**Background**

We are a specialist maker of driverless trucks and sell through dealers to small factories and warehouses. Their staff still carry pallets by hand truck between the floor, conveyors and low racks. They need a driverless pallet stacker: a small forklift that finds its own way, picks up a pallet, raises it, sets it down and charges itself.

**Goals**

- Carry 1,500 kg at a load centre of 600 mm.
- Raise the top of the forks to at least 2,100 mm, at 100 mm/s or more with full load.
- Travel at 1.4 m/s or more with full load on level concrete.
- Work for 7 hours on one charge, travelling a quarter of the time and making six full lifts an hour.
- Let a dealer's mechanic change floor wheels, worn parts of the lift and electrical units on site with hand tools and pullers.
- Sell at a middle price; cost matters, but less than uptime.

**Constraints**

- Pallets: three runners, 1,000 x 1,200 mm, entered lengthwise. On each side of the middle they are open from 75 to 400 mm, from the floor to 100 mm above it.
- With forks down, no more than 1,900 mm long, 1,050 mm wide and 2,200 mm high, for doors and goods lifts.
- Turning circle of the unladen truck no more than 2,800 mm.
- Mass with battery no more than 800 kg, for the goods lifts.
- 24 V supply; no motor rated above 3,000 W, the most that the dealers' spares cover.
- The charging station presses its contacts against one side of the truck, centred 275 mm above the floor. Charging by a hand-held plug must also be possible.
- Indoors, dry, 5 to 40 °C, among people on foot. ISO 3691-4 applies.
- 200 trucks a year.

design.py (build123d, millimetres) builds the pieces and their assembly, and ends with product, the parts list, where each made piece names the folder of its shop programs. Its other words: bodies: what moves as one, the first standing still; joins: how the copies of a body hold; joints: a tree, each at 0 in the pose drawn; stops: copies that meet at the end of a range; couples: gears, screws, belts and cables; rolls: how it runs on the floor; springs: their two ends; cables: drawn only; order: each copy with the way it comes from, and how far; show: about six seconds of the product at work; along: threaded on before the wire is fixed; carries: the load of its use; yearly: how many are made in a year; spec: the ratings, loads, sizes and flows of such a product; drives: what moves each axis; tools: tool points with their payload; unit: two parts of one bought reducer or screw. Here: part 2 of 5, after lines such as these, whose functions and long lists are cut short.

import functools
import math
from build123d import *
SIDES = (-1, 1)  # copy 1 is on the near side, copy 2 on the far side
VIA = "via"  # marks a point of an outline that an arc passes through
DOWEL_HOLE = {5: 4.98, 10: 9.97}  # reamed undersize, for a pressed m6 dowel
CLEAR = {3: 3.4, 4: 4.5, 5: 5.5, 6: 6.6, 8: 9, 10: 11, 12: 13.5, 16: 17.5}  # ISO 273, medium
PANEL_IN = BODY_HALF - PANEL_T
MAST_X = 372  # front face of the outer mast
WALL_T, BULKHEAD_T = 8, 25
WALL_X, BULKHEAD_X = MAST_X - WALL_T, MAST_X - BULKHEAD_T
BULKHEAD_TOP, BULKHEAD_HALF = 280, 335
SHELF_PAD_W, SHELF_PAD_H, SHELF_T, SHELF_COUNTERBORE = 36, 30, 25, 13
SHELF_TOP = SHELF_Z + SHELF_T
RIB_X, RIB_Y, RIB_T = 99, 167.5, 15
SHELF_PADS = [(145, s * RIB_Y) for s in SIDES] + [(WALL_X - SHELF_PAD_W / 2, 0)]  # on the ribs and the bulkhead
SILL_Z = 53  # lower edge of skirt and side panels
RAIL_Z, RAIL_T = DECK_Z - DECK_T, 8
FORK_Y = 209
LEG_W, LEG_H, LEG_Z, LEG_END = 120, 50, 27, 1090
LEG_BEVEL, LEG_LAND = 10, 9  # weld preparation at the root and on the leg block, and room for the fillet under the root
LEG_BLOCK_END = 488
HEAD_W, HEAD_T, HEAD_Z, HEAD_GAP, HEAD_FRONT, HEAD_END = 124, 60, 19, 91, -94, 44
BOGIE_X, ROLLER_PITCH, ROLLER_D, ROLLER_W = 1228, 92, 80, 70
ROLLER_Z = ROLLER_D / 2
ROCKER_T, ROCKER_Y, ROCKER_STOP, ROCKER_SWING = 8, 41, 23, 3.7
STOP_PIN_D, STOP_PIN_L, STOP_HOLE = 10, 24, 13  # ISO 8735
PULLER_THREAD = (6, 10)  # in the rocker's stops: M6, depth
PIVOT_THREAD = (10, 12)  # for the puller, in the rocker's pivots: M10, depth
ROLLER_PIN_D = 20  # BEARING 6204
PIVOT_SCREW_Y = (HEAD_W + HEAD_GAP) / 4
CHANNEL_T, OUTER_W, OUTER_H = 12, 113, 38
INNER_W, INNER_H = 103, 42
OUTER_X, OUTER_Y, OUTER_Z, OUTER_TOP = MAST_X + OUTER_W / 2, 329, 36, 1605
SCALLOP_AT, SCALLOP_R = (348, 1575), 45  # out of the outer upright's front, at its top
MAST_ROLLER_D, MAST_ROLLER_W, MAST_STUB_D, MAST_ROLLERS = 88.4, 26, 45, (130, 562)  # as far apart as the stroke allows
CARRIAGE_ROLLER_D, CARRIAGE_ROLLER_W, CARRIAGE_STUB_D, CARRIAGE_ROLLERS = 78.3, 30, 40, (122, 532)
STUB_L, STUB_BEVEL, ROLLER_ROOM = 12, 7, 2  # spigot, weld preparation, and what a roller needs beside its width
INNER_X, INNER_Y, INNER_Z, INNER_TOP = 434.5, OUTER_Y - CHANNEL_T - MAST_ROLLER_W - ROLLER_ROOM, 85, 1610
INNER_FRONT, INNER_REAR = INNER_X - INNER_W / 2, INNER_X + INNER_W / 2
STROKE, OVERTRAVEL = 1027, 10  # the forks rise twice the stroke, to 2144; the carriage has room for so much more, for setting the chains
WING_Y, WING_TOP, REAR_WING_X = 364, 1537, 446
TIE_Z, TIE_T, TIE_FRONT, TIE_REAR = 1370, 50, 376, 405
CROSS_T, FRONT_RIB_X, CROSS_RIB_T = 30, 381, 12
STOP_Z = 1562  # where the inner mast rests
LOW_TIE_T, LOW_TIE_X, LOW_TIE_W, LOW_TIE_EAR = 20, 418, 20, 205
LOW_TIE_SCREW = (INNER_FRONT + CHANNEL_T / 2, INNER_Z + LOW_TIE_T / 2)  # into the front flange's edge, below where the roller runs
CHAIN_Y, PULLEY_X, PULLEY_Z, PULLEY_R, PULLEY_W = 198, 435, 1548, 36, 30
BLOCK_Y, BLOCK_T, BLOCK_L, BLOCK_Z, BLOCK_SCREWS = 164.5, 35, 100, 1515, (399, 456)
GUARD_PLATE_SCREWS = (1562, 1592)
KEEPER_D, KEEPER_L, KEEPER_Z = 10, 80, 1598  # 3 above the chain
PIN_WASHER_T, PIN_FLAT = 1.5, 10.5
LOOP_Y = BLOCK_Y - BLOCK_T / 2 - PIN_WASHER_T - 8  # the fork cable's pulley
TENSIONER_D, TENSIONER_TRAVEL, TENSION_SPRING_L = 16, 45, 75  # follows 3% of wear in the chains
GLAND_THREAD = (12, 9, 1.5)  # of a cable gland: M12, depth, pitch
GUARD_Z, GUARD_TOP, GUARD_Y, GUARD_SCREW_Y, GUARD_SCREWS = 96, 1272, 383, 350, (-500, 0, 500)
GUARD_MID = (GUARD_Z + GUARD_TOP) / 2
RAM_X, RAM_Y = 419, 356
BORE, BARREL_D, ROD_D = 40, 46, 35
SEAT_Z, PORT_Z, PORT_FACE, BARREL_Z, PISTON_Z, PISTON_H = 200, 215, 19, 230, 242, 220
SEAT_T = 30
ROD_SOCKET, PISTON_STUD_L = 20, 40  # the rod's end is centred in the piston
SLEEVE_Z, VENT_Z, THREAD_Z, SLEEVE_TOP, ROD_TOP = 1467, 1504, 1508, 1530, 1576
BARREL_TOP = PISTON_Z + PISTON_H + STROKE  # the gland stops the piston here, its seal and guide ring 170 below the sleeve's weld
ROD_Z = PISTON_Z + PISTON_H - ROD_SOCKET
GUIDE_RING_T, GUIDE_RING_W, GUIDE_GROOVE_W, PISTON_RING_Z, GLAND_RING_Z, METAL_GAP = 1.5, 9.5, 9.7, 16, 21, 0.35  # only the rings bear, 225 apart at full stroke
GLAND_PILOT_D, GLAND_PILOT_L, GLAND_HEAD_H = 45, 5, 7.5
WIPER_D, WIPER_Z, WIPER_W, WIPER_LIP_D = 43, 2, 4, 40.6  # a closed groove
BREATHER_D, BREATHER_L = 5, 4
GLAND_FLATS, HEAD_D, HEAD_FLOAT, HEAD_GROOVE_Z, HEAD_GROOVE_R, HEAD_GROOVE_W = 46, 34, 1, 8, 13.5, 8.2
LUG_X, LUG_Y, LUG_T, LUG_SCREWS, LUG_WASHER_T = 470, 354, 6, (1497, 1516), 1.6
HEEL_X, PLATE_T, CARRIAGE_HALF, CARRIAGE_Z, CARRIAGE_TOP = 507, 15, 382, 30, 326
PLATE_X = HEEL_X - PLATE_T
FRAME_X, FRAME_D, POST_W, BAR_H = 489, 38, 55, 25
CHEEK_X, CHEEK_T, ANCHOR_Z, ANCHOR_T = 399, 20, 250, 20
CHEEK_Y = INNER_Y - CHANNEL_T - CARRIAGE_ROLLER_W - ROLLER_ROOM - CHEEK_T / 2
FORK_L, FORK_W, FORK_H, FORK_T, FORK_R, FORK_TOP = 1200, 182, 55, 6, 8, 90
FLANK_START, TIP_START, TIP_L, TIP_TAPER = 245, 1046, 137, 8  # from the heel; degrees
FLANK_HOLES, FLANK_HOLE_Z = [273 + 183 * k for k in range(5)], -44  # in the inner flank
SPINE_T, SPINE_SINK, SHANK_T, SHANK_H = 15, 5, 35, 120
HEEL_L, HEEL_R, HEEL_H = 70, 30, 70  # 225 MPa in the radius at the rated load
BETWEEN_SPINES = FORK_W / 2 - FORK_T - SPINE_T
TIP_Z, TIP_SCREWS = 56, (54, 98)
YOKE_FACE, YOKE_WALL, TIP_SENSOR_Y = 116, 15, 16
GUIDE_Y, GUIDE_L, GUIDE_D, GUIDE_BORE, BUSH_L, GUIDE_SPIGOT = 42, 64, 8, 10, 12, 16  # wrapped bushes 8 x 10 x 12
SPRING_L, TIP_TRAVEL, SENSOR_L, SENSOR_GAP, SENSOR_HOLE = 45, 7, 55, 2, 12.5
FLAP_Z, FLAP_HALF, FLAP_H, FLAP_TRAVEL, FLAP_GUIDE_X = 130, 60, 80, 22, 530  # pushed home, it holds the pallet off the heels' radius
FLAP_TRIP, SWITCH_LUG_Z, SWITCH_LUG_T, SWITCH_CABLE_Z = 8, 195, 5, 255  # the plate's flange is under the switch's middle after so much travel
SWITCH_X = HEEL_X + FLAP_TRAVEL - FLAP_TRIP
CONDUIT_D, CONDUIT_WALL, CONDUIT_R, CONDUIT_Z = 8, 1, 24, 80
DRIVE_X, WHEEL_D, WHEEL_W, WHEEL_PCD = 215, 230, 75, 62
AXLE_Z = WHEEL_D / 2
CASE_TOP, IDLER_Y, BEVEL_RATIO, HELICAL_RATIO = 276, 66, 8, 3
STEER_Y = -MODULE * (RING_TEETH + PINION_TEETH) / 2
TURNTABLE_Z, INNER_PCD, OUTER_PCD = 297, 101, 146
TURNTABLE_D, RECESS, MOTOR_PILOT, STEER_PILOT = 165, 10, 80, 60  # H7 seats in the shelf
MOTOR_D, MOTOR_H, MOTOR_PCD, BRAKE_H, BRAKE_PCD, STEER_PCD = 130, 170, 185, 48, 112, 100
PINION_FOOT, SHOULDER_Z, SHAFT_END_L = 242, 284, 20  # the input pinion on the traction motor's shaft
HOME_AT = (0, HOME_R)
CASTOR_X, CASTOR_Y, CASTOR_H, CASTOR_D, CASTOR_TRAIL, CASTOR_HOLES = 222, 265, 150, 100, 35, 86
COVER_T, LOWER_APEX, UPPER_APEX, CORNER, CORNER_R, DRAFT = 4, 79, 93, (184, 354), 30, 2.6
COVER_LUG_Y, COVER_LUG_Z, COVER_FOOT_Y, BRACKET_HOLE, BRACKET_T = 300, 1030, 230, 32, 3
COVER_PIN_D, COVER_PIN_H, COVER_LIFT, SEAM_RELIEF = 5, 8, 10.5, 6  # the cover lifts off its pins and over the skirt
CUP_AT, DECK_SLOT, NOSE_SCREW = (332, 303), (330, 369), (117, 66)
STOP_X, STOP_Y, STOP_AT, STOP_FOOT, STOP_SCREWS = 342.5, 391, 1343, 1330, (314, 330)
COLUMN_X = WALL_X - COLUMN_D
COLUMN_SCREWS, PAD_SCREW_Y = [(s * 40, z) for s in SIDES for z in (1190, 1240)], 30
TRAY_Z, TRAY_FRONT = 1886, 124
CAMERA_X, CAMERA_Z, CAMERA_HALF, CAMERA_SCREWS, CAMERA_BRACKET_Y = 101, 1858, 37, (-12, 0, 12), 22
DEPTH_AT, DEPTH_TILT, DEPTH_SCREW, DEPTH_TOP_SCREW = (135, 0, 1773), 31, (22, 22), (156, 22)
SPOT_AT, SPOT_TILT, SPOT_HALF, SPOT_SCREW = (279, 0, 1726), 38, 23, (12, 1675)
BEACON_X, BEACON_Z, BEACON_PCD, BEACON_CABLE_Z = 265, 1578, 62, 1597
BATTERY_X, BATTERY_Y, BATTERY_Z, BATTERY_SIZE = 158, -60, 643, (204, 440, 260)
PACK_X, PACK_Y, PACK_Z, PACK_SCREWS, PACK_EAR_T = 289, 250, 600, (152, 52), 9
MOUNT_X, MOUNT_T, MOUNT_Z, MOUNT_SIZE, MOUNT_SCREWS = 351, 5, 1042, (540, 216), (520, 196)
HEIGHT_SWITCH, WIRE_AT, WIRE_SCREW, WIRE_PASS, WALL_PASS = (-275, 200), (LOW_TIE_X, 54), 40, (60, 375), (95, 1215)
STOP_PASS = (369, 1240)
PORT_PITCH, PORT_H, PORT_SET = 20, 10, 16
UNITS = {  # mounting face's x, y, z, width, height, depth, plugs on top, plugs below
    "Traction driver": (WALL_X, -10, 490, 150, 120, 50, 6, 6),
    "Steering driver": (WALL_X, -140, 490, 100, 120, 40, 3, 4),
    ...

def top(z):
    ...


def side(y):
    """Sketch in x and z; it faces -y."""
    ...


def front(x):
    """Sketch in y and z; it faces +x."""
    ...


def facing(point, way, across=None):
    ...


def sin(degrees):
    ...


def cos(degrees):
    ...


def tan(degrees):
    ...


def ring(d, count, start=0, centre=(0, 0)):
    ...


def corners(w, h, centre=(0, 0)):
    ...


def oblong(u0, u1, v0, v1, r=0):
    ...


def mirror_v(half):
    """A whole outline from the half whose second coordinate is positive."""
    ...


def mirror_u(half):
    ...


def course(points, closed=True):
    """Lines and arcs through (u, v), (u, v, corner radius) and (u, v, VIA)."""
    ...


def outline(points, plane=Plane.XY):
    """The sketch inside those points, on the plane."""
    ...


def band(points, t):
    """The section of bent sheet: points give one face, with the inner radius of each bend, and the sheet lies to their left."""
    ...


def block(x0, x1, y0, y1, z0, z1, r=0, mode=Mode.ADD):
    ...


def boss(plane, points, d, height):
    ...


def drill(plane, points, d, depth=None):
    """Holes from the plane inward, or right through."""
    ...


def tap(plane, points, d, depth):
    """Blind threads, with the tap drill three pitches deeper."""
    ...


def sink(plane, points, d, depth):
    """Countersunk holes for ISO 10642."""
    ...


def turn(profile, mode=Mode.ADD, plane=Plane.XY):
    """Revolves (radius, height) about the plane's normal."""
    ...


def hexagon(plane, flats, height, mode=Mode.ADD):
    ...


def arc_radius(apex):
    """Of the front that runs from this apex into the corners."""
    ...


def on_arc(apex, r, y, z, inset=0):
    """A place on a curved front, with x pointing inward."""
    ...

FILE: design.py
def make_camera_bracket():
    out, back = CAMERA_HALF + 3, TRAY_FRONT - CAMERA_X
    with BuildPart() as bracket:
        extrude(outline(band([(-18, -out), (back, -out, 3), (back, out, 3), (-18, out)], 3)), 19, both=True)
        extrude(outline([(-18, -19, 18), (back + 1, -19), (back + 1, 19), (-18, 19, 18)], side(0)), 45, both=True, mode=Mode.INTERSECT)
        drill(side(0), [(0, z) for z in CAMERA_SCREWS], CLEAR[4])
        drill(front(back), [(s * CAMERA_BRACKET_Y, 0) for s in SIDES], CLEAR[3], 3)
        drill(front(back), [(0, 0)], 12, 3)
    return bracket.part


DEPTH = Plane(DEPTH_AT, (cos(DEPTH_TILT), 0, sin(DEPTH_TILT)), (-sin(DEPTH_TILT), 0, cos(DEPTH_TILT)))


def make_depth_camera():
    with BuildPart() as camera:
        block(0, 38, -40, 40, -22, 0)
        block(0, 1, -37, 37, -20, -2, 0, Mode.SUBTRACT)
        drill(top(0), [(DEPTH_SCREW[0], s * DEPTH_SCREW[1]) for s in SIDES], 3, 7)
    return camera.part


def make_depth_window():
    with BuildPart() as window:
        block(0.2, 1, -37, 37, -20, -2)
        drill(facing((0.2, 0, -11), (-1, 0, 0), (0, 1, 0)), [(y, 0) for y in (-25, -6, 10, 25)], 9, 0.4)
    return window.part


def make_depth_bracket():
    spot = lambda s: (DEPTH_AT[0] + s * cos(DEPTH_TILT), DEPTH_AT[2] + s * sin(DEPTH_TILT))
    with BuildPart() as bracket:
        extrude(outline(band([spot(8), (*spot(46), 2), (spot(46)[0], TRAY_Z - 3, 2), (147, TRAY_Z - 3)], 2), side(0)), 37, both=True)
        extrude(outline(band([(-41, 22), (-41, 0, 2), (41, 0, 2), (41, 22)], 2), Plane(DEPTH.location * Pos(8, 0, 0) * Plane.YZ.location)), 22)
        drill(DEPTH.offset(2), [(DEPTH_SCREW[0], s * DEPTH_SCREW[1]) for s in SIDES], CLEAR[3], 2)
        drill(Plane(DEPTH.location * Plane.XZ.location), [(14, 11), (19, 14), (24, 17)], 2.5)
        drill(top(TRAY_Z - 3), [(DEPTH_TOP_SCREW[0], s * DEPTH_TOP_SCREW[1]) for s in SIDES], CLEAR[4], 2)
        drill(front(spot(46)[0]), [(0, CAMERA_Z)], 12, 2)
    return bracket.part


def make_spot_lamp():
    with BuildPart() as lamp:
        loft([outline(oblong(-w, w, -h, h, 5), front(x)) for x, w, h in ((-36, SPOT_HALF, 24), (8, SPOT_HALF, 24), (22, 17, 16))], ruled=True)
        extrude(outline(oblong(-20, 20, -21, 21, 4), front(-36)), 2, mode=Mode.SUBTRACT)
        for s in SIDES:
            drill(facing((0, s * SPOT_HALF, 0), (0, s, 0)), [(0, 0)], 5, 9)
    return lamp.part


def make_spot_lens():
    with BuildPart() as lens:
        extrude(outline(oblong(-20, 20, -21, 21, 4), front(-35.5)), 1.5)
    return lens.part


def make_spot_bracket():
    out, back, low = SPOT_HALF + 2, COLUMN_X - SPOT_AT[0], SPOT_SCREW[1] - SPOT_AT[2]
    with BuildPart() as bracket:
        extrude(outline(band([(-11, -out), (back, -out, 2), (back, out, 2), (-11, out)], 2)), 12, both=True)
        extrude(outline([(-11, -12, 8), (back + 1, -12), (back + 1, 12), (-11, 12, 8)], side(0)), 30, both=True, mode=Mode.INTERSECT)
        extrude(outline([(-19, 0), (-19, low - 8, 4), (19, low - 8, 4), (19, 0)], front(back - 2)), 2)
        drill(side(0), [(0, 0)], CLEAR[5])
        drill(front(back), [(s * SPOT_SCREW[0], low) for s in SIDES], CLEAR[5], 2)
    return bracket.part


def make_beacon_shelf():
    back = COLUMN_X - BEACON_X
    with BuildPart() as shelf:
        extrude(outline(mirror_v([(-52, 0, VIA), (-3, 52), (back, 56)])), -5)
        drill(top(0), ring(BEACON_PCD, 3), 4)
    return shelf.part


def make_beacon_base():
    with BuildPart() as base:
        turn([(0, 0), (38, 0), (38, 7, 1), (24, 7), (24, 19), (25, 20), (24, 21), (24, 26), (25, 27), (24, 28), (24, 47), (0, 47)])
        drill(top(7), ring(BEACON_PCD, 3), CLEAR[4])
    return base.part


def make_beacon_lens():
    with BuildPart() as lens:
        turn([(22, 47), (24, 47), (24, 77, 3), (0, 77), (0, 75), (22, 75, 1)])
    return lens.part


def make_aerial():
    """From the column's near face, which looks along +z; the blade stands along +y."""
    with BuildPart() as aerial:
        turn([(0, -7), (4, -7), (4, 0), (6.5, 0), (6.5, 9), (5.5, 9), (5.5, 33, 4), (0, 33)])
        boss(facing((0, 0, 27), (0, 1, 0)), [(0, 0)], 10, 14)
        extrude(outline([(-6, 10), (6, 10), (12, 26), (12, 126, 9), (-12, 126, 9), (-12, 26)], top(23.5)), 7)
    return aerial.part


# ---------------------------------------------------------------- chassis, legs and load rollers

def make_bulkhead():
    low = LEG_Z - LEG_LAND
    half = [(130, 25), (138, low), (300, low, 10), (300, SILL_Z), (PANEL_IN, SILL_Z), (PANEL_IN, PORT_Z - 18), (BULKHEAD_HALF, PORT_Z - 18, 10), (BULKHEAD_HALF, BULKHEAD_TOP)]
    with BuildPart() as plate:
        extrude(outline(mirror_u(half), front(0)), BULKHEAD_T)
        drill(front(0), [HEIGHT_SWITCH], SENSOR_HOLE)
        tap(front(BULKHEAD_T), [(s * WIRE_SCREW, WIRE_AT[1]) for s in SIDES], 5, 12)
    return plate.part


def unit_holes(name):
    """Of a wall unit, about its middle."""
    _, _, _, w, h, *_ = UNITS[name]
    return corners(w - 12, h - 14) if h >= 80 else [(s * (w / 2 - 6), 0) for s in SIDES]


def wall_holes(x):
    return [(UNITS[name][1] - u, UNITS[name][2] + v) for name in UNITS if UNITS[name][0] == x for u, v in unit_holes(name)]


STRAP_SCREW, STRAP_LOW = (BATTERY_Y, BATTERY_Z + BATTERY_SIZE[2] + 16), -26


def make_back_wall():
    with BuildPart() as wall:
        extrude(outline(oblong(-PANEL_IN, PANEL_IN, BULKHEAD_TOP, RAIL_Z), front(0)), WALL_T)
        drill(front(0), wall_holes(WALL_X) + corners(*MOUNT_SCREWS, (0, MOUNT_Z)) + [STRAP_SCREW], 5)
        drill(front(0), COLUMN_SCREWS, CLEAR[5])
        drill(front(0), corners(*PACK_SCREWS, (PACK_Y, PACK_Z)), 6)
        drill(front(0), [WALL_PASS, WIRE_PASS], 30)
        drill(front(0), [(s * STOP_PASS[0], STOP_PASS[1]) for s in SIDES], 12)
    return wall.part


def foot_place(s):
    return on_arc(LOWER_APEX, arc_radius(LOWER_APEX), s * COVER_FOOT_Y, SHELF_TOP, COVER_T)


def cover_pins():
    return [tuple((foot_place(s) * Pos(BRACKET_HOLE, 0, 0)).position)[:2] for s in SIDES]


def make_drive_shelf():
    """The seats of the turntable and of both motors are machined in one set-up: they hold the shafts in line and the steering gears' centres.
    It is never welded, and is screwed to three pads, so that the frame can't twist it."""
    plan = [(98, 0, VIA), (137, 255), (190, 255, 10), (WALL_X - 3, 130, 10)]
    screws = [(x - DRIVE_X, y) for x, y in SHELF_PADS]
    with BuildPart() as shelf:
        extrude(outline(mirror_v([(p[0] - DRIVE_X, *p[1:]) for p in plan])), SHELF_T)
        drill(top(0), screws, CLEAR[12])
        drill(top(SHELF_T), screws, 20, SHELF_COUNTERBORE)
        drill(top(RECESS), [(0, 0)], TURNTABLE_D, RECESS)
        drill(top(0), [(0, 0)], MOTOR_PILOT)
        drill(top(0), [(0, STEER_Y)], STEER_PILOT)
        drill(top(0), ring(OUTER_PCD, 8, 22.5), CLEAR[8])
        drill(top(0), ring(MOTOR_PCD, 4, 45), 8)
        drill(top(0), ring(STEER_PCD, 4, 45, (0, STEER_Y)), 6)
        drill(top(0), [HOME_AT], SENSOR_HOLE)
        drill(top(0), [(x - DRIVE_X, y) for x, y in cover_pins()], DOWEL_HOLE[COVER_PIN_D])
    return shelf.part


def make_shelf_pad():
    w = SHELF_PAD_W / 2
    with BuildPart() as pad:
        block(-w, w, -w, w, 0, SHELF_PAD_H)
        drill(top(0), [(0, 0)], 12)
    return pad.part


def make_rib():
    with BuildPart() as rib:
        extrude(outline([(RIB_X, 60), (BULKHEAD_X, 60), (BULKHEAD_X, BULKHEAD_TOP), (122, BULKHEAD_TOP), (122, 195), (RIB_X, 172)], side(0)), RIB_T / 2, both=True)
    return rib.part


def make_castor_bracket():
    with BuildPart() as bracket:
        inner = RIB_Y + RIB_T / 2 - CASTOR_Y
        extrude(outline([(-58, inner), (BULKHEAD_X - CASTOR_X, inner), (BULKHEAD_X - CASTOR_X, 58), (-58, 58, 12)]), 5, both=True)
        drill(top(0), corners(CASTOR_HOLES, CASTOR_HOLES), 8)
    return bracket.part


def make_top_rail():
    with BuildPart() as rail:
        extrude(outline(oblong(308, WALL_X, 104, PANEL_IN)), RAIL_T / 2, both=True)
        drill(top(0), [CUP_AT], 6)
    return rail.part


def bracket_place(s):
    return on_arc(UPPER_APEX, arc_radius(UPPER_APEX), s * COVER_LUG_Y, COVER_LUG_Z, COVER_T)


def make_cover_lug():
    x, y, _ = (bracket_place(1) * Pos(BRACKET_HOLE, 0, 0)).position
    with BuildPart() as lug:
        extrude(outline([(214, PANEL_IN), (214, 368), (x - 12, y + 10, 8), (x - 8, y - 16, 8), (x + 16, y - 14, 8), (270, 356, 10), (270, PANEL_IN)]), 2.5, both=True)
        drill(top(0), [(x, y)], 5)
    return lug.part


def make_leg():
    with BuildPart() as leg:
        block(0, LEG_END - MAST_X, -LEG_W / 2, LEG_W / 2, -LEG_H / 2, LEG_H / 2)
        chamfer(leg.edges().filter_by(Axis.Y).group_by(Axis.X)[0], LEG_BEVEL)
    return leg.part


def make_leg_head():
    """About the rocker's pivot."""
    w, gap = HEAD_W / 2, HEAD_GAP / 2
    with BuildPart() as head:
        extrude(outline(mirror_v([(HEAD_FRONT, gap, 10.5), (HEAD_END, gap), (HEAD_END, w, 6), (LEG_END + 10 - BOGIE_X, w), (LEG_END - BOGIE_X, w - 1)]), top(HEAD_Z - ROLLER_Z)), HEAD_T)
        drill(side(0), [(0, 0)], ROLLER_PIN_D)
        drill(side(0), [(-ROCKER_STOP, 0)], DOWEL_HOLE[STOP_PIN_D])
        drill(facing((0, 0, HEAD_Z - ROLLER_Z), (0, 0, -1), (1, 0, 0)), [(0, s * PIVOT_SCREW_Y) for s in SIDES], 5, ROLLER_Z - HEAD_Z)
    return head.part


def make_leg_block(bevelled=True):
    """Beside the leg, with a tongue that is welded all round in the outer upright. The seam to the leg is bevelled above, below and behind, where an 8 mm fillet covers it."""
    leg, tips, web, tongue = FORK_Y + LEG_W / 2, OUTER_Y - OUTER_H, OUTER_Y - CHANNEL_T - 1, OUTER_W / 2 - CHANNEL_T - 1
    rear = [(LEG_BLOCK_END - LEG_BEVEL, leg), (LEG_BLOCK_END, leg + LEG_BEVEL), (LEG_BLOCK_END, tips)]
    plan = [(MAST_X, leg), *rear, (OUTER_X + tongue, tips), (OUTER_X + tongue, web, 4), (OUTER_X - tongue, web, 4), (OUTER_X - tongue, tips), (MAST_X, tips)]
    with BuildPart() as plate:
        extrude(outline(plan), LEG_H / 2, both=True)
        if bevelled:
            chamfer(plate.edges().filter_by(Axis.X).group_by(Axis.Y)[0], LEG_BEVEL)
    return plate.part


def make_rocker_plate():
    reach = ROLLER_PITCH / 2
    with BuildPart() as plate:
        extrude(outline(oblong(-reach - 18, reach + 18, -18, 18, 14), side(0)), ROCKER_T / 2, both=True)
        drill(side(0), [(s * reach, 0) for s in SIDES], ROLLER_PIN_D)
        drill(side(0), [(0, 0)], 23)  # wrapped bush 20 x 23
        drill(side(0), [(-ROCKER_STOP, 0)], STOP_HOLE)
        drill(top(0), [(s * reach, 0) for s in SIDES], 4)
    return plate.part


def make_roller_pin():
    r, h = ROLLER_PIN_D / 2 - 0.01, ROCKER_Y + ROCKER_T / 2
    with BuildPart() as pin:
        turn([(0, -h), (r - 0.5, -h), (r, 0.5 - h), (r, h - 0.5), (r - 0.5, h), (0, h)])
        drill(side(0), [(0, s * ROCKER_Y) for s in SIDES], 4)
    return pin.part


def make_rocker_pivot():
    r, journal = ROLLER_PIN_D / 2, HEAD_GAP / 2 - ROCKER_Y + ROCKER_T / 2
    h = HEAD_W / 2 - HEAD_GAP / 2 + journal
    with BuildPart() as pin:  # pressed into the leg head
        turn([(0, 0), (r - 0.8, 0), (r, 0.8), (r, journal), (r + 0.03, journal + 1), (r + 0.03, h - 0.5), (r - 0.47, h), (0, h)])
        tap(top(h), [(0, 0)], *PIVOT_THREAD)
    return pin.part


def make_rocker_stop():
    """A pull dowel: with it and the pivots drawn, the bogie drops out of the leg head."""
    with BuildPart() as pin:
        add(dowel(STOP_PIN_D, STOP_PIN_L))
        tap(top(STOP_PIN_L), [(0, 0)], *PULLER_THREAD)
    return pin.part


def make_load_roller():
    r, w = ROLLER_D / 2, ROLLER_W / 2
    with BuildPart() as roller:
        seat = 23.49  # M7
        turn([(seat, -w), (r, -w, 4), (r, w, 4), (seat, w), (seat, w - 14), (20.5, w - 14), (20.5, 14 - w), (seat, 14 - w)])
    return roller.part


def make_castor_plate():
    with BuildPart() as plate:
        block(-55, 55, -55, 55, -6, 0, 10)
        boss(top(-13), [(0, 0)], 72, 7)
        drill(top(0), corners(CASTOR_HOLES, CASTOR_HOLES), CLEAR[8])
    return plate.part


def make_castor_fork():
    """Crown, cheeks, swing arms, axle and the spring ahead of the wheel."""
    axle = CASTOR_D / 2 - CASTOR_H
    with BuildPart() as fork:
        boss(top(-21), [(0, 0)], 72, 7.9)
        for y in (-23, 29):
            extrude(outline([(-34, -20), (30, -20), (-6, -72, 12), (-38, -72, 12)], side(y)), 6)
            extrude(outline([(-36, -62, 10), (-18, -42, 10), (CASTOR_TRAIL + 22, axle + 4, 12), (CASTOR_TRAIL + 4, axle - 20, 12)], side(y)), 6)
        boss(side(29), [(CASTOR_TRAIL, axle)], 12, 58)
        for s in SIDES:
            hexagon(facing((CASTOR_TRAIL, s * 29, axle), (0, s, 0)), 18, 7)
        boss(side(24), [(-22, -58)], 12, 48)
        turn([(0, -56), (9, -56), *[(13 - 2 * (k % 2), -54 + 4 * k) for k in range(9)], (9, -20), (0, -20)], plane=Plane.XY.shift_origin((-22, 0, 0)))
    return fork.part


def make_castor_wheel():
    r = CASTOR_D / 2
    with BuildPart() as wheel:
        turn([(6.05, -22), (14, -22), (16, -14), (36, -14), (38, -20), (r, -20, 5), (r, 20, 5), (38, 20), (36, 14), (16, 14), (14, 22), (6.05, 22)])
    return wheel.part


# ---------------------------------------------------------------- mast

def channel(width, height, z0, z1):
    """Its back lies on y = 0, and it opens toward +y."""
    w = width / 2
    extrude(outline(mirror_u([(w, 0), (w, height), (w - CHANNEL_T, height), (w - CHANNEL_T, CHANNEL_T)]), top(z0)), z1 - z0)


def outer_upright(s):
    """s is the side: the far one is turned about z. The rear flange, which the upper roller presses on, runs to the top."""
    u, z = s * (OUTER_X - SCALLOP_AT[0]), SCALLOP_AT[1]
    with BuildPart() as upright:
        channel(OUTER_W, OUTER_H, OUTER_Z, OUTER_TOP)
        extrude(outline(oblong(u - SCALLOP_R, u + SCALLOP_R, z - SCALLOP_R, OUTER_TOP + 2 * SCALLOP_R, SCALLOP_R), side(0)), OUTER_H, both=True, mode=Mode.SUBTRACT)
    return upright.part


def make_near_outer_upright():
    return outer_upright(-1)


def make_far_outer_upright():
    return outer_upright(1)


def inner_upright(s):
    """s is the side: the far one is turned about z. The stubs' seams fill the bevels and are ground flush, for the carriage's side rollers run over them."""
    r = MAST_STUB_D / 2
    with BuildPart() as upright:
        channel(INNER_W, INNER_H, INNER_Z, INNER_TOP)
        for z in MAST_ROLLERS:
            turn([(0, 0), (r, 0), (r, CHANNEL_T - STUB_BEVEL), (r + STUB_BEVEL, CHANNEL_T), (0, CHANNEL_T)], Mode.SUBTRACT, facing((s * (INNER_X - OUTER_X), 0, z), (0, 1, 0)))
        tap(facing((s * (INNER_X - LOW_TIE_SCREW[0]), INNER_H, LOW_TIE_SCREW[1]), (0, 1, 0)), [(0, 0)], 6, 16)
    return upright.part


def make_near_inner_upright():
    return inner_upright(-1)


def make_far_inner_upright():
    return inner_upright(1)


def make_front_wing():
    with BuildPart() as wing:
        extrude(outline([(OUTER_Y, 345), (WING_Y, 345), (WING_Y, 1478), (346, 1489, VIA), (339, 1510), (339, WING_TOP), (OUTER_Y, WING_TOP)], front(0)), 6, both=True)
    return wing.part


def make_rear_wing():
    with BuildPart() as wing:
        extrude(outline(oblong(OUTER_Y, WING_Y, GUARD_Z - 1, 1405), front(0)), 5, both=True)
        drill(front(0), [(GUARD_SCREW_Y, GUARD_MID + z) for z in GUARD_SCREWS], 5)
    return wing.part


def make_clamp_block():
    with BuildPart() as clamp:
        extrude(outline([(REAR_WING_X, 1405), (482, 1405, 4), (482, STOP_Z), (REAR_WING_X + 2, STOP_Z), (REAR_WING_X + 2, 1440)], side(0)), (LUG_Y - OUTER_Y) / 2, both=True)
        drill(side(0), [(LUG_X, z) for z in LUG_SCREWS], 8)
    return clamp.part

def make_cylinder_seat():
    """Held by 8 mm fillets down both sides and underneath; the top, where the cylinder stands, has no bead."""
    with BuildPart() as seat:
        extrude(outline([(390, OUTER_Y), (REAR_WING_X, OUTER_Y), (REAR_WING_X, 378, 6), (390, 378, 12)]), SEAT_T / 2, both=True)
        drill(top(0), [(RAM_X, RAM_Y)], 20.5)
    return seat.part


def make_foot_plate():
    with BuildPart() as plate:
        extrude(outline([(MAST_X, OUTER_Y), (458, OUTER_Y), (458, 382, 5), (MAST_X, 382)]), 5, both=True)
    return plate.part


def make_foot_block():
    with BuildPart() as foot:
        extrude(outline([(MAST_X, OUTER_Z), (464, OUTER_Z, 4), (464, GUARD_Z - 11), (MAST_X, GUARD_Z - 11)], side(0)), 10, both=True)
    return foot.part


ANCHORS = (PULLEY_X - PULLEY_R, PULLEY_X + PULLEY_R)


def make_cross_tie():
    half = [(TIE_FRONT, 158), (357, 181), (357, 343), (MAST_X, 343), (MAST_X, OUTER_Y - OUTER_H), (376, OUTER_Y - OUTER_H - 2), (376, 243), (413, 202, 6), (413, 62), (TIE_REAR, 56)]
    with BuildPart() as tie:
        extrude(outline(mirror_v(half)), TIE_T)
        drill(top(0), [(ANCHORS[0], s * CHAIN_Y) for s in SIDES], CLEAR[12])
        drill(top(0), [(ANCHORS[0], LOOP_Y)], TENSIONER_D)
        drill(front(0), [(s * PAD_SCREW_Y, TIE_T / 2) for s in SIDES], CLEAR[8])
    return tie.part


def make_stop_lug():
    with BuildPart() as lug:
        extrude(outline([(333, STOP_SCREWS[0] - 8, 4), (MAST_X, STOP_SCREWS[0] - 8), (MAST_X, STOP_SCREWS[1] + 8), (333, STOP_SCREWS[1] + 8, 4)]), 4, both=True)
        drill(top(0), [(STOP_X, y) for y in STOP_SCREWS], 4)
    return lug.part


def make_crossmember():
    half = [(FRONT_RIB_X, 131), (370, 134), (370, 325, 6), (382, 330), (382, 394, 26), (456, 394, 20), (456, 330), (INNER_REAR, 330, 8)]
    with BuildPart() as beam:
        extrude(outline(mirror_v(half)), CROSS_T)
        drill(top(0), [(RAM_X, s * RAM_Y) for s in SIDES], HEAD_D + 2 * HEAD_FLOAT)
        screws = [(x, s * BLOCK_Y) for x in BLOCK_SCREWS for s in SIDES]
        drill(top(0), screws, CLEAR[16])
        drill(top(CROSS_T), screws, 26, 17)
        for s in SIDES:
            drill(facing((RAM_X, s * 394, HEAD_GROOVE_Z), (0, s, 0)), [(0, 0)], 8, 30)
    return beam.part


def make_front_rib():
    with BuildPart() as rib:
        extrude(outline(mirror_u([(82, 0), (66, -32, 4)]), front(0)), CROSS_RIB_T)
    return rib.part


def make_rear_rib():
    """From upright to upright under the crossmember: it carries the moment past the block screws' holes."""
    half = INNER_Y - INNER_H
    with BuildPart() as rib:
        block(0, CROSS_RIB_T, -half, half, -40, 0)
    return rib.part


def make_mast_stop():
    with BuildPart() as stop:
        block(0, 30, -12.5, 12.5, 0, 72)
        tap(top(72), [(15, 0)], 10, 16)  # for the eye that lifts the inner mast into place
    return stop.part


def make_low_tie():
    """A strut between the front flanges, ahead of the carriage and behind the fork cable's loop. It can't pass the cross tie, and is fitted once the mast is in."""
    tips, back, w = INNER_Y - INNER_H, INNER_FRONT + CHANNEL_T - 0.5, LOW_TIE_W / 2
    half = [(LOW_TIE_X - w, 165, 20), (back + 1, 190, 10), (back + 1, LOW_TIE_EAR), (INNER_FRONT - 1, LOW_TIE_EAR), (INNER_FRONT - 1, tips), (back, tips), (back, CHEEK_Y - CHEEK_T / 2 - 3, 3), (LOW_TIE_X + w, 200, 15)]
    with BuildPart() as tie:
        extrude(outline(mirror_v(half)), LOW_TIE_T)
        drill(side(0), [(LOW_TIE_SCREW[0], LOW_TIE_T / 2)], CLEAR[6])
        drill(top(0), [(LOW_TIE_X, 0)], 5)
    return tie.part


def roller_stub(d, width):
    """Of a combined roller: the spigot, its shoulder, the inner ring and the side thrust roller."""
    r = d / 2 - 0.05
    with BuildPart() as stub:
        turn([(0, -STUB_L), (r - 0.5, -STUB_L), (r, 0.5 - STUB_L), (r, 0), (d / 2 + 5, 0), (d / 2 + 5, 1), (d / 2 + 3, 1), (d / 2 + 3, width), (0, width)])
        boss(facing((-7, 0, width + ROLLER_ROOM - 9.3), (1, 0, 0)), [(0, 0)], 18, 14)
    return stub.part


def roller_ring(d, width, stub):
    with BuildPart() as roller:
        turn([(stub / 2 + 3.05, 1.2), (d / 2, 1.2, 1), (d / 2, 1.2 + width, 1), (stub / 2 + 3.05, 1.2 + width)])
    return roller.part


def make_roller_stub():
    return roller_stub(MAST_STUB_D, MAST_ROLLER_W)


def make_mast_roller():
    return roller_ring(MAST_ROLLER_D, MAST_ROLLER_W, MAST_STUB_D)


def make_carriage_stub():
    return roller_stub(CARRIAGE_STUB_D, CARRIAGE_ROLLER_W)


def make_carriage_roller():
    return roller_ring(CARRIAGE_ROLLER_D, CARRIAGE_ROLLER_W, CARRIAGE_STUB_D)


def make_pulley_block():
    h = INNER_TOP - BLOCK_Z
    with BuildPart() as cheek:
        block(0, BLOCK_L, -BLOCK_T / 2, BLOCK_T / 2, 0, h)
        drill(side(0), [(PULLEY_X - MAST_X, PULLEY_Z - BLOCK_Z)], 25)
        drill(side(0), [(PULLEY_X - MAST_X, KEEPER_Z - BLOCK_Z)], DOWEL_HOLE[KEEPER_D])
        tap(top(h), [(x - MAST_X, 0) for x in BLOCK_SCREWS], 16, 27)
        tap(facing((0, 0, 0), (-1, 0, 0), (0, 0, 1)), [(z - BLOCK_Z, 0) for z in GUARD_PLATE_SCREWS], 5, 10)
        drill(facing((PULLEY_X - MAST_X, 0, 0), (0, 0, -1)), [(0, 0)], 8, PULLEY_Z - BLOCK_Z)
    return cheek.part


def make_guard_plate():
    with BuildPart() as plate:
        extrude(outline(oblong(150, INNER_Y, 1465, INNER_TOP - 3, 5), front(0)), 3)
        drill(front(0), [(BLOCK_Y, z) for z in GUARD_PLATE_SCREWS] + [(282, 1487), (282, 1584)], CLEAR[5])
    return plate.part


def make_chain_pulley():
    w, tread = PULLEY_W / 2, PULLEY_R - 6
    with BuildPart() as pulley:
        turn([(14.5, -w), (37.5, -w), (38, 0.5 - w), (38, 3 - w), (tread, 3 - w), (tread, w - 3), (38, w - 3), (38, w - 0.5), (37.5, w), (14.5, w), (14, w - 0.5), (14, 0.5 - w)])
    return pulley.part


PIN_L = BLOCK_T + PULLEY_W + 2


def make_pulley_pin():
    """Its head and a washer screwed to its end keep it in the block; the set screw on its flat stops it turning."""
    middle = BLOCK_T / 2 - PIN_L
    with BuildPart() as pin:
        turn([(0, -PIN_L), (11.7, -PIN_L), (12.48, 0.8 - PIN_L), (12.48, 0), (17, 0), (17, 4.2), (16.2, 5), (0, 5)])
        tap(facing((0, 0, -PIN_L), (0, 0, -1)), [(0, 0)], 8, 17)
        block(PIN_FLAT, 13, -13, 13, middle - 5, middle + 5, 0, Mode.SUBTRACT)
    return pin.part


def make_cable_pulley():
    with BuildPart() as pulley:
        turn([(5.1, -7), (41, -7), (41, -4), (PULLEY_R - 3.6, -4), (PULLEY_R - 3.6, 4), (41, 4), (41, 7), (5.1, 7)])
    return pulley.part


def make_tension_tube():
    """The fork cable runs through it and is gripped by a gland at each end. It slides in the cross tie as far as its shoulder."""
    r, shoulder, h = TENSIONER_D / 2 - 0.1, TENSION_SPRING_L - TENSIONER_TRAVEL, TENSION_SPRING_L + TIE_T
    d, depth, pitch = GLAND_THREAD
    with BuildPart() as tube:
        turn([(5, 0), (9, 0), (9, shoulder), (r, shoulder), (r, h - 0.5), (r - 0.5, h), (5, h)])
        for end in (top(h), facing((0, 0, 0), (0, 0, -1))):
            drill(end, [(0, 0)], d, depth)
            drill(end, [(0, 0)], d - pitch, depth + 3 * pitch)
    return tube.part


def make_tension_spring():
    with BuildPart() as spring:
        turn(oblong(9.9, 11.5, 0, TENSION_SPRING_L))
    return spring.part


def make_chain_anchor():
    """The stud runs down from the clevis that takes the chain."""
    with BuildPart() as anchor:
        turn([(0, -84), (5, -84), (6, -83), (6, 0), (0, 0)])
        extrude(outline([(-7, 0), (7, 0), (7, 28, 6), (-7, 28, 6)], side(0)), 12, both=True)
        boss(side(15), [(0, 20)], 5, 30)
    return anchor.part


# ---------------------------------------------------------------- lift cylinders, about their axis

def make_cylinder_base():
    h = BARREL_Z - SEAT_Z
    with BuildPart() as base:
        turn([(0, -12), (9, -12), (10, -11), (10, 0), (BARREL_D / 2, 0), (BARREL_D / 2, h), (BORE / 2 - 0.1, h), (BORE / 2 - 0.1, h + 7), (BORE / 2 - 1, h + 8), (0, h + 8)])
        drill(top(h + 8), [(0, 0)], 8, h + 12 - PORT_Z + SEAT_Z)
        port = facing((-PORT_FACE, 0, PORT_Z - SEAT_Z), (-1, 0, 0))
        drill(port.offset(5), [(0, 0)], 24, 5)
        tap(port, [(0, 0)], 14, 14)  # M14 x 1.5, ISO 9974
    return base.part


def make_cylinder_barrel():
    with BuildPart() as barrel:
        turn(oblong(BORE / 2, BARREL_D / 2, 0, BARREL_TOP - BARREL_Z))
    return barrel.part


def make_cylinder_sleeve():
    """Its mouth centres the gland. A cone of 15 degrees, wider than the seal's lip, leads seal and guide ring into a throat that is flush with the barrel's bore.
    Throat, mouth and thread are cut in line with that bore, once barrel, lug and rib are welded on."""
    socket, thread, h = (z - SLEEVE_Z for z in (BARREL_TOP, THREAD_Z, SLEEVE_TOP))
    throat, core, mouth, pilot = BORE / 2, 21.2, GLAND_PILOT_D / 2, h - GLAND_PILOT_L - 1
    cone = socket + 1 + (core - throat) / tan(15)
    with BuildPart() as sleeve:
        turn([(BARREL_D / 2 + 0.1, 0), (25.2, 0), (26, 0.8), (26, h - 0.5), (25.5, h), (mouth + 0.4, h), (mouth, h - 0.4), (mouth, pilot), (22, pilot), (22, thread), (core, thread), (core, cone),
              (throat, socket + 1), (throat, socket), (BARREL_D / 2 + 0.1, socket)])
        drill(facing((-27, 0, VENT_Z - SLEEVE_Z), (-1, 0, 0)), [(0, 0)], BREATHER_D, 10)  # vents the rod side
    return sleeve.part


def make_breather():
    """A plug with a filter of sintered bronze."""
    with BuildPart() as plug:
        boss(top(-BREATHER_L), [(0, 0)], BREATHER_D, BREATHER_L)
        hexagon(top(-2), 2.5, 2, Mode.SUBTRACT)
    return plug.part


def make_cylinder_lug():
    with BuildPart() as lug:
        extrude(outline([(RAM_X + 26, 1485), (484, 1485, 4), (484, 1528, 4), (RAM_X + 26, 1528)], side(0)), LUG_T / 2, both=True)
        drill(side(0), [(LUG_X, z) for z in LUG_SCREWS], CLEAR[8])
    return lug.part


def make_lug_rib():
    """From the sleeve to the lug's face, between its screws."""
    face, r = LUG_Y + LUG_T - RAM_Y, 26
    with BuildPart() as rib:
        extrude(outline([(math.sqrt(r ** 2 - face ** 2), face), (41, face), (41, face + 2), ((r + 2) * cos(45), (r + 2) * sin(45)), (r * cos(45), r * sin(45)), (r * cos(30), r * sin(30), VIA)]), 2.5, both=True)
    return rib.part


def make_gland():
    h, thread, bore, nose = SLEEVE_TOP - BARREL_TOP, THREAD_Z - BARREL_TOP, ROD_D / 2 + METAL_GAP, BORE / 2 - 0.25
    pilot, relief, end, groove = GLAND_PILOT_D / 2 - 0.02, h - GLAND_PILOT_L, h + GLAND_HEAD_H, h + WIPER_Z
    with BuildPart() as gland:
        turn([(bore + 0.3, 0), (nose, 0), (nose, thread), (21, thread), (22, thread + 1), (22, relief - 4), (20.8, relief - 4), (20.8, relief), (pilot, relief), (pilot, h),
              (25, h), (25, end - 1.5), (23.5, end), (WIPER_LIP_D / 2, end), (WIPER_LIP_D / 2, groove), (bore, groove), (bore, 0.3)])
        turn(oblong(0, WIPER_D / 2, groove, groove + WIPER_W), Mode.SUBTRACT)
        turn(oblong(0, ROD_D / 2 + GUIDE_RING_T, GLAND_RING_Z, GLAND_RING_Z + GUIDE_GROOVE_W), Mode.SUBTRACT)
        block(-26, 26, -GLAND_FLATS / 2, GLAND_FLATS / 2, 0, end, 0, Mode.INTERSECT)
    return gland.part


def make_wiper():
    with BuildPart() as wiper:
        turn([(19, 0), (WIPER_D / 2, 0), (WIPER_D / 2, WIPER_W), (19.8, WIPER_W), (18.2, 7), (ROD_D / 2 - 0.3, 7)])
    return wiper.part


def guide_ring(bore, outside):
    """A strip of fabric composite, with a gap at its ends."""
    with BuildPart() as strip:
        turn(oblong(bore / 2, outside / 2, 0, GUIDE_RING_W))
        block(0, outside, -1, 1, 0, GUIDE_RING_W, 0, Mode.SUBTRACT)
    return strip.part


def make_piston():
    """Seal and guide ring are at its foot. The rest is a stop tube, which keeps them in the honed length and away from the gland."""
    r, tube, groove, socket = BORE / 2 - METAL_GAP, BORE / 2 - 0.8, BORE / 2 - GUIDE_RING_T, ROD_D / 2 + 0.02
    low, high, floor = PISTON_RING_Z, PISTON_RING_Z + GUIDE_GROOVE_W, PISTON_H - ROD_SOCKET
    with BuildPart() as piston:
        turn([(0, 0), (14.8, 0), (15.8, 1), (15.8, 3), (15, 3), (15, 11), (r, 11), (r, low), (groove, low), (groove, high), (r, high), (r, high + 4), (tube, high + 5),
              (tube, PISTON_H), (socket + 0.4, PISTON_H), (socket, PISTON_H - 0.4), (socket, floor), (0, floor)])
        tap(top(floor), [(0, 0)], 16, PISTON_STUD_L / 2 + 4)
        drill(facing((0, 0, 0), (0, 0, -1), (1, 0, 0)), ring(18, 2, 90), 4, 8)  # for a pin spanner
    return piston.part


def stud(z, way):
    """An M16 stud with its relief, from a shoulder at z to the axis."""
    return [(6.6, z), (6.6, z + 4 * way), (8, z + 4 * way), (8, z + 22.5 * way), (6.5, z + 24 * way), (0, z + 24 * way)]


def make_piston_seal():
    with BuildPart() as seal:
        turn([(17.5, 3.2), (16.5, 0), (15.6, 0), (15, 1.3), (15, 7), (19.7, 7), (20.7, 1.3), (19.9, 0), (18.5, 0)])
    return seal.part


ROD_L = ROD_TOP - ROD_Z


def make_piston_rod():
    with BuildPart() as rod:
        boss(top(0), [(0, 0)], ROD_D, ROD_L)
        tap(top(ROD_L), [(0, 0)], 16, 28)
        tap(facing((0, 0, 0), (0, 0, -1)), [(0, 0)], 16, 28)
    return rod.part


def make_rod_head():
    """It floats in the crossmember, so that the mast doesn't force the rod sideways; a set screw stands clear in its groove and keeps it there."""
    h, r = INNER_TOP - ROD_TOP, HEAD_D / 2
    low, high, end = h + HEAD_GROOVE_Z - HEAD_GROOVE_W / 2, h + HEAD_GROOVE_Z + HEAD_GROOVE_W / 2, h + CROSS_T
    with BuildPart() as head:
        turn([*stud(0, -1)[::-1], (21, 0), (22, 1), (22, h), (r, h), (r, low), (HEAD_GROOVE_R, low), (HEAD_GROOVE_R, high), (r, high),
              (r, end - 1), (r - 1, end), (14, end), (14, end - 12), (0, end - 12)])
        drill(top(end - 12), ring(18, 2, 90), 4, 8)  # for a pin spanner
    return head.part


def make_burst_valve():
    with BuildPart() as valve:
        hexagon(top(0), 19, 24)
        boss(top(-11), [(0, 0)], 14, 11)
        boss(top(24), [(0, 0)], 17, 22)
        drill(top(0), [(0, 0)], 6)
    return valve.part


# ---------------------------------------------------------------- carriage and forks

JUNCTION_Y, JUNCTION_Z, JUNCTION_SCREW, JUNCTION_PORTS = 99, 200, 56, (-30, 0, 30)


def make_carriage_plate():
    w, notch, under, heel, flank = CARRIAGE_HALF - POST_W, BETWEEN_SPINES, FORK_TOP - FORK_T, FORK_TOP - HEEL_H, FORK_W / 2 + 4
    half = [(FORK_Y - flank - 10, CARRIAGE_Z), (FORK_Y - flank, heel), (FORK_Y - notch, heel), (FORK_Y - notch, under, 3), (FORK_Y + notch, under, 3), (FORK_Y + notch, heel),
            (FORK_Y + flank, heel), (FORK_Y + flank + 10, CARRIAGE_Z), (w, CARRIAGE_Z), (w, CARRIAGE_TOP - BAR_H)]
    with BuildPart() as plate:
        extrude(outline(mirror_u(half), front(0)), PLATE_T)
        drill(front(0), [(s * GUIDE_Y, FLAP_Z) for s in SIDES], GUIDE_SPIGOT)
        drill(front(0), [(0, SWITCH_CABLE_Z)], GLAND_THREAD[0])
        drill(front(0), [(JUNCTION_Y + s * JUNCTION_SCREW, JUNCTION_Z) for s in SIDES], 5)
    return plate.part


def make_switch_lug():
    with BuildPart() as lug:
        extrude(outline(mirror_v([(HEEL_X - SWITCH_X, 15), (14, 15, 8)])), -SWITCH_LUG_T)
        drill(top(0), [(0, 0)], SENSOR_HOLE)
    return lug.part


def make_carriage_bar():
    with BuildPart() as bar:
        block(0, FRAME_D, -CARRIAGE_HALF, CARRIAGE_HALF, -BAR_H, 0)
    return bar.part


def make_carriage_post():
    with BuildPart() as post:
        extrude(outline(mirror_u([(POST_W / 2, CARRIAGE_Z, 8), (POST_W / 2, CARRIAGE_TOP - BAR_H)]), front(0)), FRAME_D)
    return post.part


def make_carriage_cheek():
    """Its foot lands on the leg, so that the forks come down to the same height however the chains have stretched; its head would meet the crossmember before the rollers do.
    The stubs end 8 inside their holes, and are fillet-welded there."""
    foot, head = LEG_Z + LEG_H, INNER_TOP - STROKE - OVERTRAVEL
    with BuildPart() as cheek:
        extrude(outline([(CHEEK_X, foot, 10), (PLATE_X, foot), (PLATE_X, CARRIAGE_TOP - BAR_H), (FRAME_X, CARRIAGE_TOP - BAR_H), (FRAME_X, CARRIAGE_TOP + 10), (462, head, 20), (CHEEK_X, head, 20)], side(0)), CHEEK_T / 2, both=True)
        drill(side(0), [(INNER_X, z) for z in CARRIAGE_ROLLERS], CARRIAGE_STUB_D)
    return cheek.part


def make_anchor_lug():
    with BuildPart() as lug:
        inner = CHEEK_Y - CHEEK_T / 2
        extrude(outline([(PLATE_X, 172), (PLATE_X, inner), (440, inner), (452, 172, 10)]), ANCHOR_T / 2, both=True)
        drill(top(0), [(ANCHORS[1], CHAIN_Y)], CLEAR[12])
    return lug.part


def fork(s):
    """From the heel; its top is at z = 0, and s is the side."""
    w = FORK_W / 2
    flat = w - FORK_T - FORK_R
    window = mirror_v([(584, 46, 8), (610, 57, 20), (712, 57, 20), (745, 47, 8)])
    with BuildPart() as blade:
        extrude(outline(band([(w, -FORK_H), (w, 0, FORK_R), (-w, 0, FORK_R), (-w, -FORK_H)], FORK_T), front(FLANK_START)), TIP_START - FLANK_START)
        extrude(outline(mirror_v([(0, BETWEEN_SPINES), (HEEL_L, BETWEEN_SPINES), (HEEL_L + 36, 50, 20), (130, 50, 60), (FLANK_START - 14, 68, 8), (FLANK_START - 6, flat), (FLANK_START, flat)])), -FORK_T)
        extrude(outline(window), -FORK_T, mode=Mode.SUBTRACT)
        fillet(blade.edges().filter_by(Axis.Y).filter_by_position(Axis.Z, -FORK_H - 1, 1 - FORK_H).group_by(Axis.X)[0], 4)
        drill(facing((0, -s * w, 0), (0, -s, 0), (1, 0, 0)), [(x, s * FLANK_HOLE_Z) for x in FLANK_HOLES], 4, FORK_T)
    return blade.part


def make_fork():
    return fork(-1)


def make_far_fork():
    return fork(1)


def heel_underside():
    """Beside the leg the heel reaches down to the bulkhead's clearance."""
    return [(0, -HEEL_H), (HEEL_L - 15, -HEEL_H, 40), (HEEL_L + 25, -FORK_H, 40)]


def make_fork_spine():
    low, high, top_ = -FORK_H, -FORK_T - FORK_R, CARRIAGE_TOP - BAR_H - FORK_TOP
    with BuildPart() as spine:
        extrude(outline([*heel_underside(), (TIP_START - 10, low), (TIP_START - 10, high), (FLANK_START - 6, high), (FLANK_START - 30, -SPINE_SINK), (SHANK_T, -SPINE_SINK, HEEL_R), (SHANK_T, SHANK_H),
                         (FRAME_X + FRAME_D - HEEL_X, top_), (0, top_)], side(0)), SPINE_T / 2, both=True)
    return spine.part


def conduit_line():
    """Along the far fork's inner spine, and from the flank's start on top of it, out of the leg's way; x runs from the heel."""
    beside = FORK_Y - BETWEEN_SPINES + CONDUIT_D / 2
    return [(0, beside), (FLANK_START + 5, beside, CONDUIT_R), (FLANK_START + 45, beside - CONDUIT_D, CONDUIT_R), (TIP_START - 40, beside - CONDUIT_D)]


def make_fork_conduit():
    start = front(0).shift_origin((*conduit_line()[0], 0))
    with BuildPart() as tube:
        with BuildSketch(start):
            Circle(CONDUIT_D / 2)
            Circle(CONDUIT_D / 2 - CONDUIT_WALL, mode=Mode.SUBTRACT)
        sweep(path=course(conduit_line(), False))
    return tube.part


def make_fork_shank():
    """Between the spines, on the fork's top plate: it takes the heel's moment to the carriage cheek."""
    with BuildPart() as shank:
        block(0, SHANK_T, -BETWEEN_SPINES, BETWEEN_SPINES, 0, SHANK_H)
    return shank.part


def make_heel_doubler():
    with BuildPart() as doubler:
        extrude(outline([*heel_underside(), (FLANK_START - 4, -FORK_H), (FLANK_START - 4, -30), (FLANK_START - 28, -7, 10), (HEEL_L + 30, -7), (HEEL_L, -SPINE_SINK), (SHANK_T, -SPINE_SINK, HEEL_R), (SHANK_T, SHANK_H), (0, SHANK_H)],
                        side(0)), FORK_T / 2, both=True)
    return doubler.part


def tip_flank(s):
    """The plane of a tip's flank: u runs along it from the joint, and it faces outward."""
    flat = FORK_W / 2 - FORK_T - FORK_R
    return Plane((0, s * flat, 0), (cos(TIP_TAPER), -s * sin(TIP_TAPER), 0), (sin(TIP_TAPER), s * cos(TIP_TAPER), 0)).offset(FORK_T + FORK_R)


def fork_tip(tongue):
    flat, bend, length = FORK_W / 2 - FORK_T - FORK_R, FORK_T + FORK_R, TIP_L / cos(TIP_TAPER) - 2
    end = [(TIP_L, 28), (FORK_L - TIP_START, 28, 2)] if tongue else []
    with BuildPart() as tip:
        extrude(outline(mirror_v([(0, flat), (TIP_L, flat - TIP_L * tan(TIP_TAPER))] + end)), -FORK_T)
        for s in SIDES:
            flank = tip_flank(s)
            section = [(0, -FORK_H), (0, 0, FORK_R), (-s * (bend + 2), 0)][::s]
            extrude(outline(band(section, FORK_T), facing(flank.origin, flank.x_dir, flank.z_dir * s)), length)
            extrude(outline([(u, -s * z) for u, z in ((-1, -FORK_H), (95, -52), (length + 1, -39), (length + 1, -60), (-1, -60))], flank), -FORK_T - 1, mode=Mode.SUBTRACT)
            sink(flank, tip_screws(s), 6, FORK_T)
        drill(top(0), [(x, s * 52) for x in (34, 104) for s in SIDES], 4)
    return tip.part


def tip_screws(s):
    return [(u, s * (FORK_TOP - TIP_Z)) for u in TIP_SCREWS]


def make_fork_tip():
    return fork_tip(False)


def make_bumper_tip():
    return fork_tip(True)


def make_tip_yoke():
    """In the tip's coordinates."""
    inner = tip_flank(1).offset(-FORK_T - 0.1)
    edge = lambda x: inner.origin.Y - (x - inner.origin.X) * tan(TIP_TAPER)
    z, back, tail = TIP_Z - FORK_TOP, YOKE_FACE - YOKE_WALL, YOKE_FACE - GUIDE_L
    with BuildPart() as yoke:
        extrude(outline(mirror_v([(YOKE_FACE, edge(YOKE_FACE)), (42, edge(42)), (42, 62), (tail, 52), (tail, 32), (back, 32, 3)]), top(z - 10)), 20)
        drill(front(YOKE_FACE), [(s * TIP_SENSOR_Y, z) for s in SIDES], SENSOR_HOLE, YOKE_WALL)
        drill(front(YOKE_FACE), [(s * GUIDE_Y, z) for s in SIDES], GUIDE_BORE, GUIDE_L)
        for s in SIDES:
            tap(tip_flank(s).offset(-FORK_T - 0.1), tip_screws(s), 6, 12)
    return yoke.part


def make_bump_plate():
    """About the middle of its inner face, at the height of the pins."""
    with BuildPart() as plate:
        extrude(outline(band([(-15, 71), (0, 56, 3), (0, -56, 3), (-15, -71)], 3), top(-11)), 44)
        sink(front(3), [(s * GUIDE_Y, 0) for s in SIDES], 4, 3)
        drill(front(3), [(TIP_SENSOR_Y, 0)], 10)
    return plate.part


def make_pallet_plate():
    """Its upper flange slides under the pallet switch, and stays there to the end of the stroke."""
    reach, h = FLAP_GUIDE_X - HEEL_X + SPRING_L - FLAP_TRAVEL, FLAP_H / 2
    with BuildPart() as plate:
        extrude(outline(band([(-reach, -h), (3, -h, 3), (3, h, 3), (-reach, h)], 3), side(0)), FLAP_HALF, both=True)
        sink(front(3), [(s * GUIDE_Y, 0) for s in SIDES], 4, 3)
    return plate.part


def make_guide_pin():
    h = GUIDE_L + SPRING_L
    with BuildPart() as pin:
        boss(top(0), [(0, 0)], GUIDE_D, h)
        tap(top(h), [(0, 0)], 4, 9)
        tap(facing((0, 0, 0), (0, 0, -1)), [(0, 0)], 4, 9)
    return pin.part


def make_guide_sleeve():
    """Pressed through the carriage plate from behind, with a bush in each end."""
    r, shoulder = GUIDE_SPIGOT / 2 + 0.02, GUIDE_L - FLAP_GUIDE_X + PLATE_X
    nose = shoulder + PLATE_T
    with BuildPart() as guide:
        turn([(GUIDE_BORE / 2, 0), (9.5, 0), (10, 0.5), (10, shoulder), (r, shoulder), (r, nose - 1), (r - 0.27, nose), (r - 0.27, GUIDE_L - 0.5), (r - 0.77, GUIDE_L), (GUIDE_BORE / 2, GUIDE_L)])
    return guide.part


def make_plate_spring():
    with BuildPart() as spring:
        turn(oblong(4.5, 5.5, 0, SPRING_L))
    return spring.part


def make_sensor():
    """An M12 x 1 barrel that looks along +z from its face."""
    with BuildPart() as sensor:
        turn([(0, -SENSOR_L - 6), (4, -SENSOR_L - 6), (4, -SENSOR_L), (6, -SENSOR_L), (6, 0), (0, 0)])
    return sensor.part


def make_junction_box():
    with BuildPart() as box:
        block(-JUNCTION_SCREW - 6, JUNCTION_SCREW + 6, -20, 20, 0, 3, 3)
        block(-50, 50, -24, 24, 0, 32, 4)
        boss(facing((JUNCTION_Y - LOOP_Y, 24, PLATE_X - ANCHORS[1]), (0, 1, 0)), [(0, 0)], 14, PORT_H)
        boss(facing((0, -24, 12), (0, -1, 0), (1, 0, 0)), [(x, 0) for x in JUNCTION_PORTS], 11, PORT_H)
        drill(top(3), [(s * JUNCTION_SCREW, 0) for s in SIDES], CLEAR[5], 3)
    return box.part


def make_wire_encoder():
    """On the bulkhead's rear face, looking along +z."""
    with BuildPart() as encoder:
        block(-WIRE_SCREW - 7, WIRE_SCREW + 7, -24, 24, 0, 4, 3)
        block(-30, 30, -25, 22, 4, 80, 6)
        boss(facing((0, 22, WIRE_AT[0] - MAST_X), (0, 1, 0)), [(0, 0)], 9, 5)
        boss(facing((20, 22, 14), (0, 1, 0)), [(0, 0)], 11, 6)
        drill(top(4), [(s * WIRE_SCREW, 0) for s in SIDES], CLEAR[5], 4)
    return encoder.part


# ---------------------------------------------------------------- drive and steering, about the steering axis

AXLE = facing((0, 0, AXLE_Z), (0, 1, 0), (1, 0, 0))
SHAFT_END = facing((0, 0, SHOULDER_Z - SHAFT_END_L - SHELF_TOP), (0, 0, -1))


def make_drive_tyre():
    r, w = WHEEL_D / 2, WHEEL_W / 2
    with BuildPart() as tyre:
        turn([(92, -w), (r, 2 - w, 6), (r, w - 2, 6), (92, w)])
    return tyre.part


def make_wheel_centre():
    w = WHEEL_W / 2
    with BuildPart() as centre:
        turn([(20.05, -14), (76, -14), (84, -w), (92, -w), (92, w), (84, w), (76, -2), (20.05, -2)])
        drill(top(0), ring(WHEEL_PCD, 5, 90), CLEAR[10])
    return centre.part


def make_gear_case():
    with BuildPart() as case:
        turn([(0, 16), (43, 16), (48, 44), (82, 44, 4), (82, 98, 8), (36, 98), (34, 110, 2), (0, 110)], plane=AXLE)
        block(-38, 38, 44, 94, AXLE_Z + 55, 238, 14)
        extrude(outline(mirror_u([(0, -62, VIA), (62, 4), (57, IDLER_Y + 4), (0, IDLER_Y + 57, VIA)]), top(236)), CASE_TOP - 236)
        boss(top(CASE_TOP), [(0, 0)], 59.97, 6)
        turn([(0, 16), (26, 16), (26, 24), (22, 24), (22, 26), (36, 26), (36, 44), (33, 44), (33, 52), (75, 52), (75, 89), (26, 89), (26, 105), (0, 105)], Mode.SUBTRACT, AXLE)
        turn([(0, 170), (13, 170), (13, 194), (18.5, 194), (18.5, 203), (13, 203), (13, 229), (18.5, 229), (18.5, 238), (13, 238), (13, 243), (51, 243), (51, 259), (0, 259)], Mode.SUBTRACT, Plane.XY.shift_origin((0, IDLER_Y, 0)))
        turn([(0, PINION_FOOT - 1), (18.5, PINION_FOOT - 1), (18.5, CASE_TOP - 2), (26, CASE_TOP - 2), (26, CASE_TOP + 6), (0, CASE_TOP + 6)], Mode.SUBTRACT)
        drill(top(CASE_TOP), ring(INNER_PCD, 8, 22.5), 8, 14)
    return case.part


def make_output_shaft():
    """With its wheel flange and crown wheel."""
    with BuildPart() as shaft:
        turn([(0, -12), (20, -12), (20, -2), (42, -2), (42, 13, 2), (17.5, 13), (17.5, 72), (50, 78), (50, 75), (72, 78), (72, 86), (17.5, 86), (17.5, 89), (12.5, 89), (12.5, 104), (0, 104)])
        drill(top(13), ring(WHEEL_PCD, 5, 90), 10, 15)
    return shaft.part


def make_bevel_shaft():
    """With the bevel pinion below and the helical wheel above."""
    with BuildPart() as shaft:
        turn([(0, 166), (8.5, 166), (11, 187), (10, 187), (10, 244), (49.4, 244), (49.4, 258), (0, 258)])
    return shaft.part
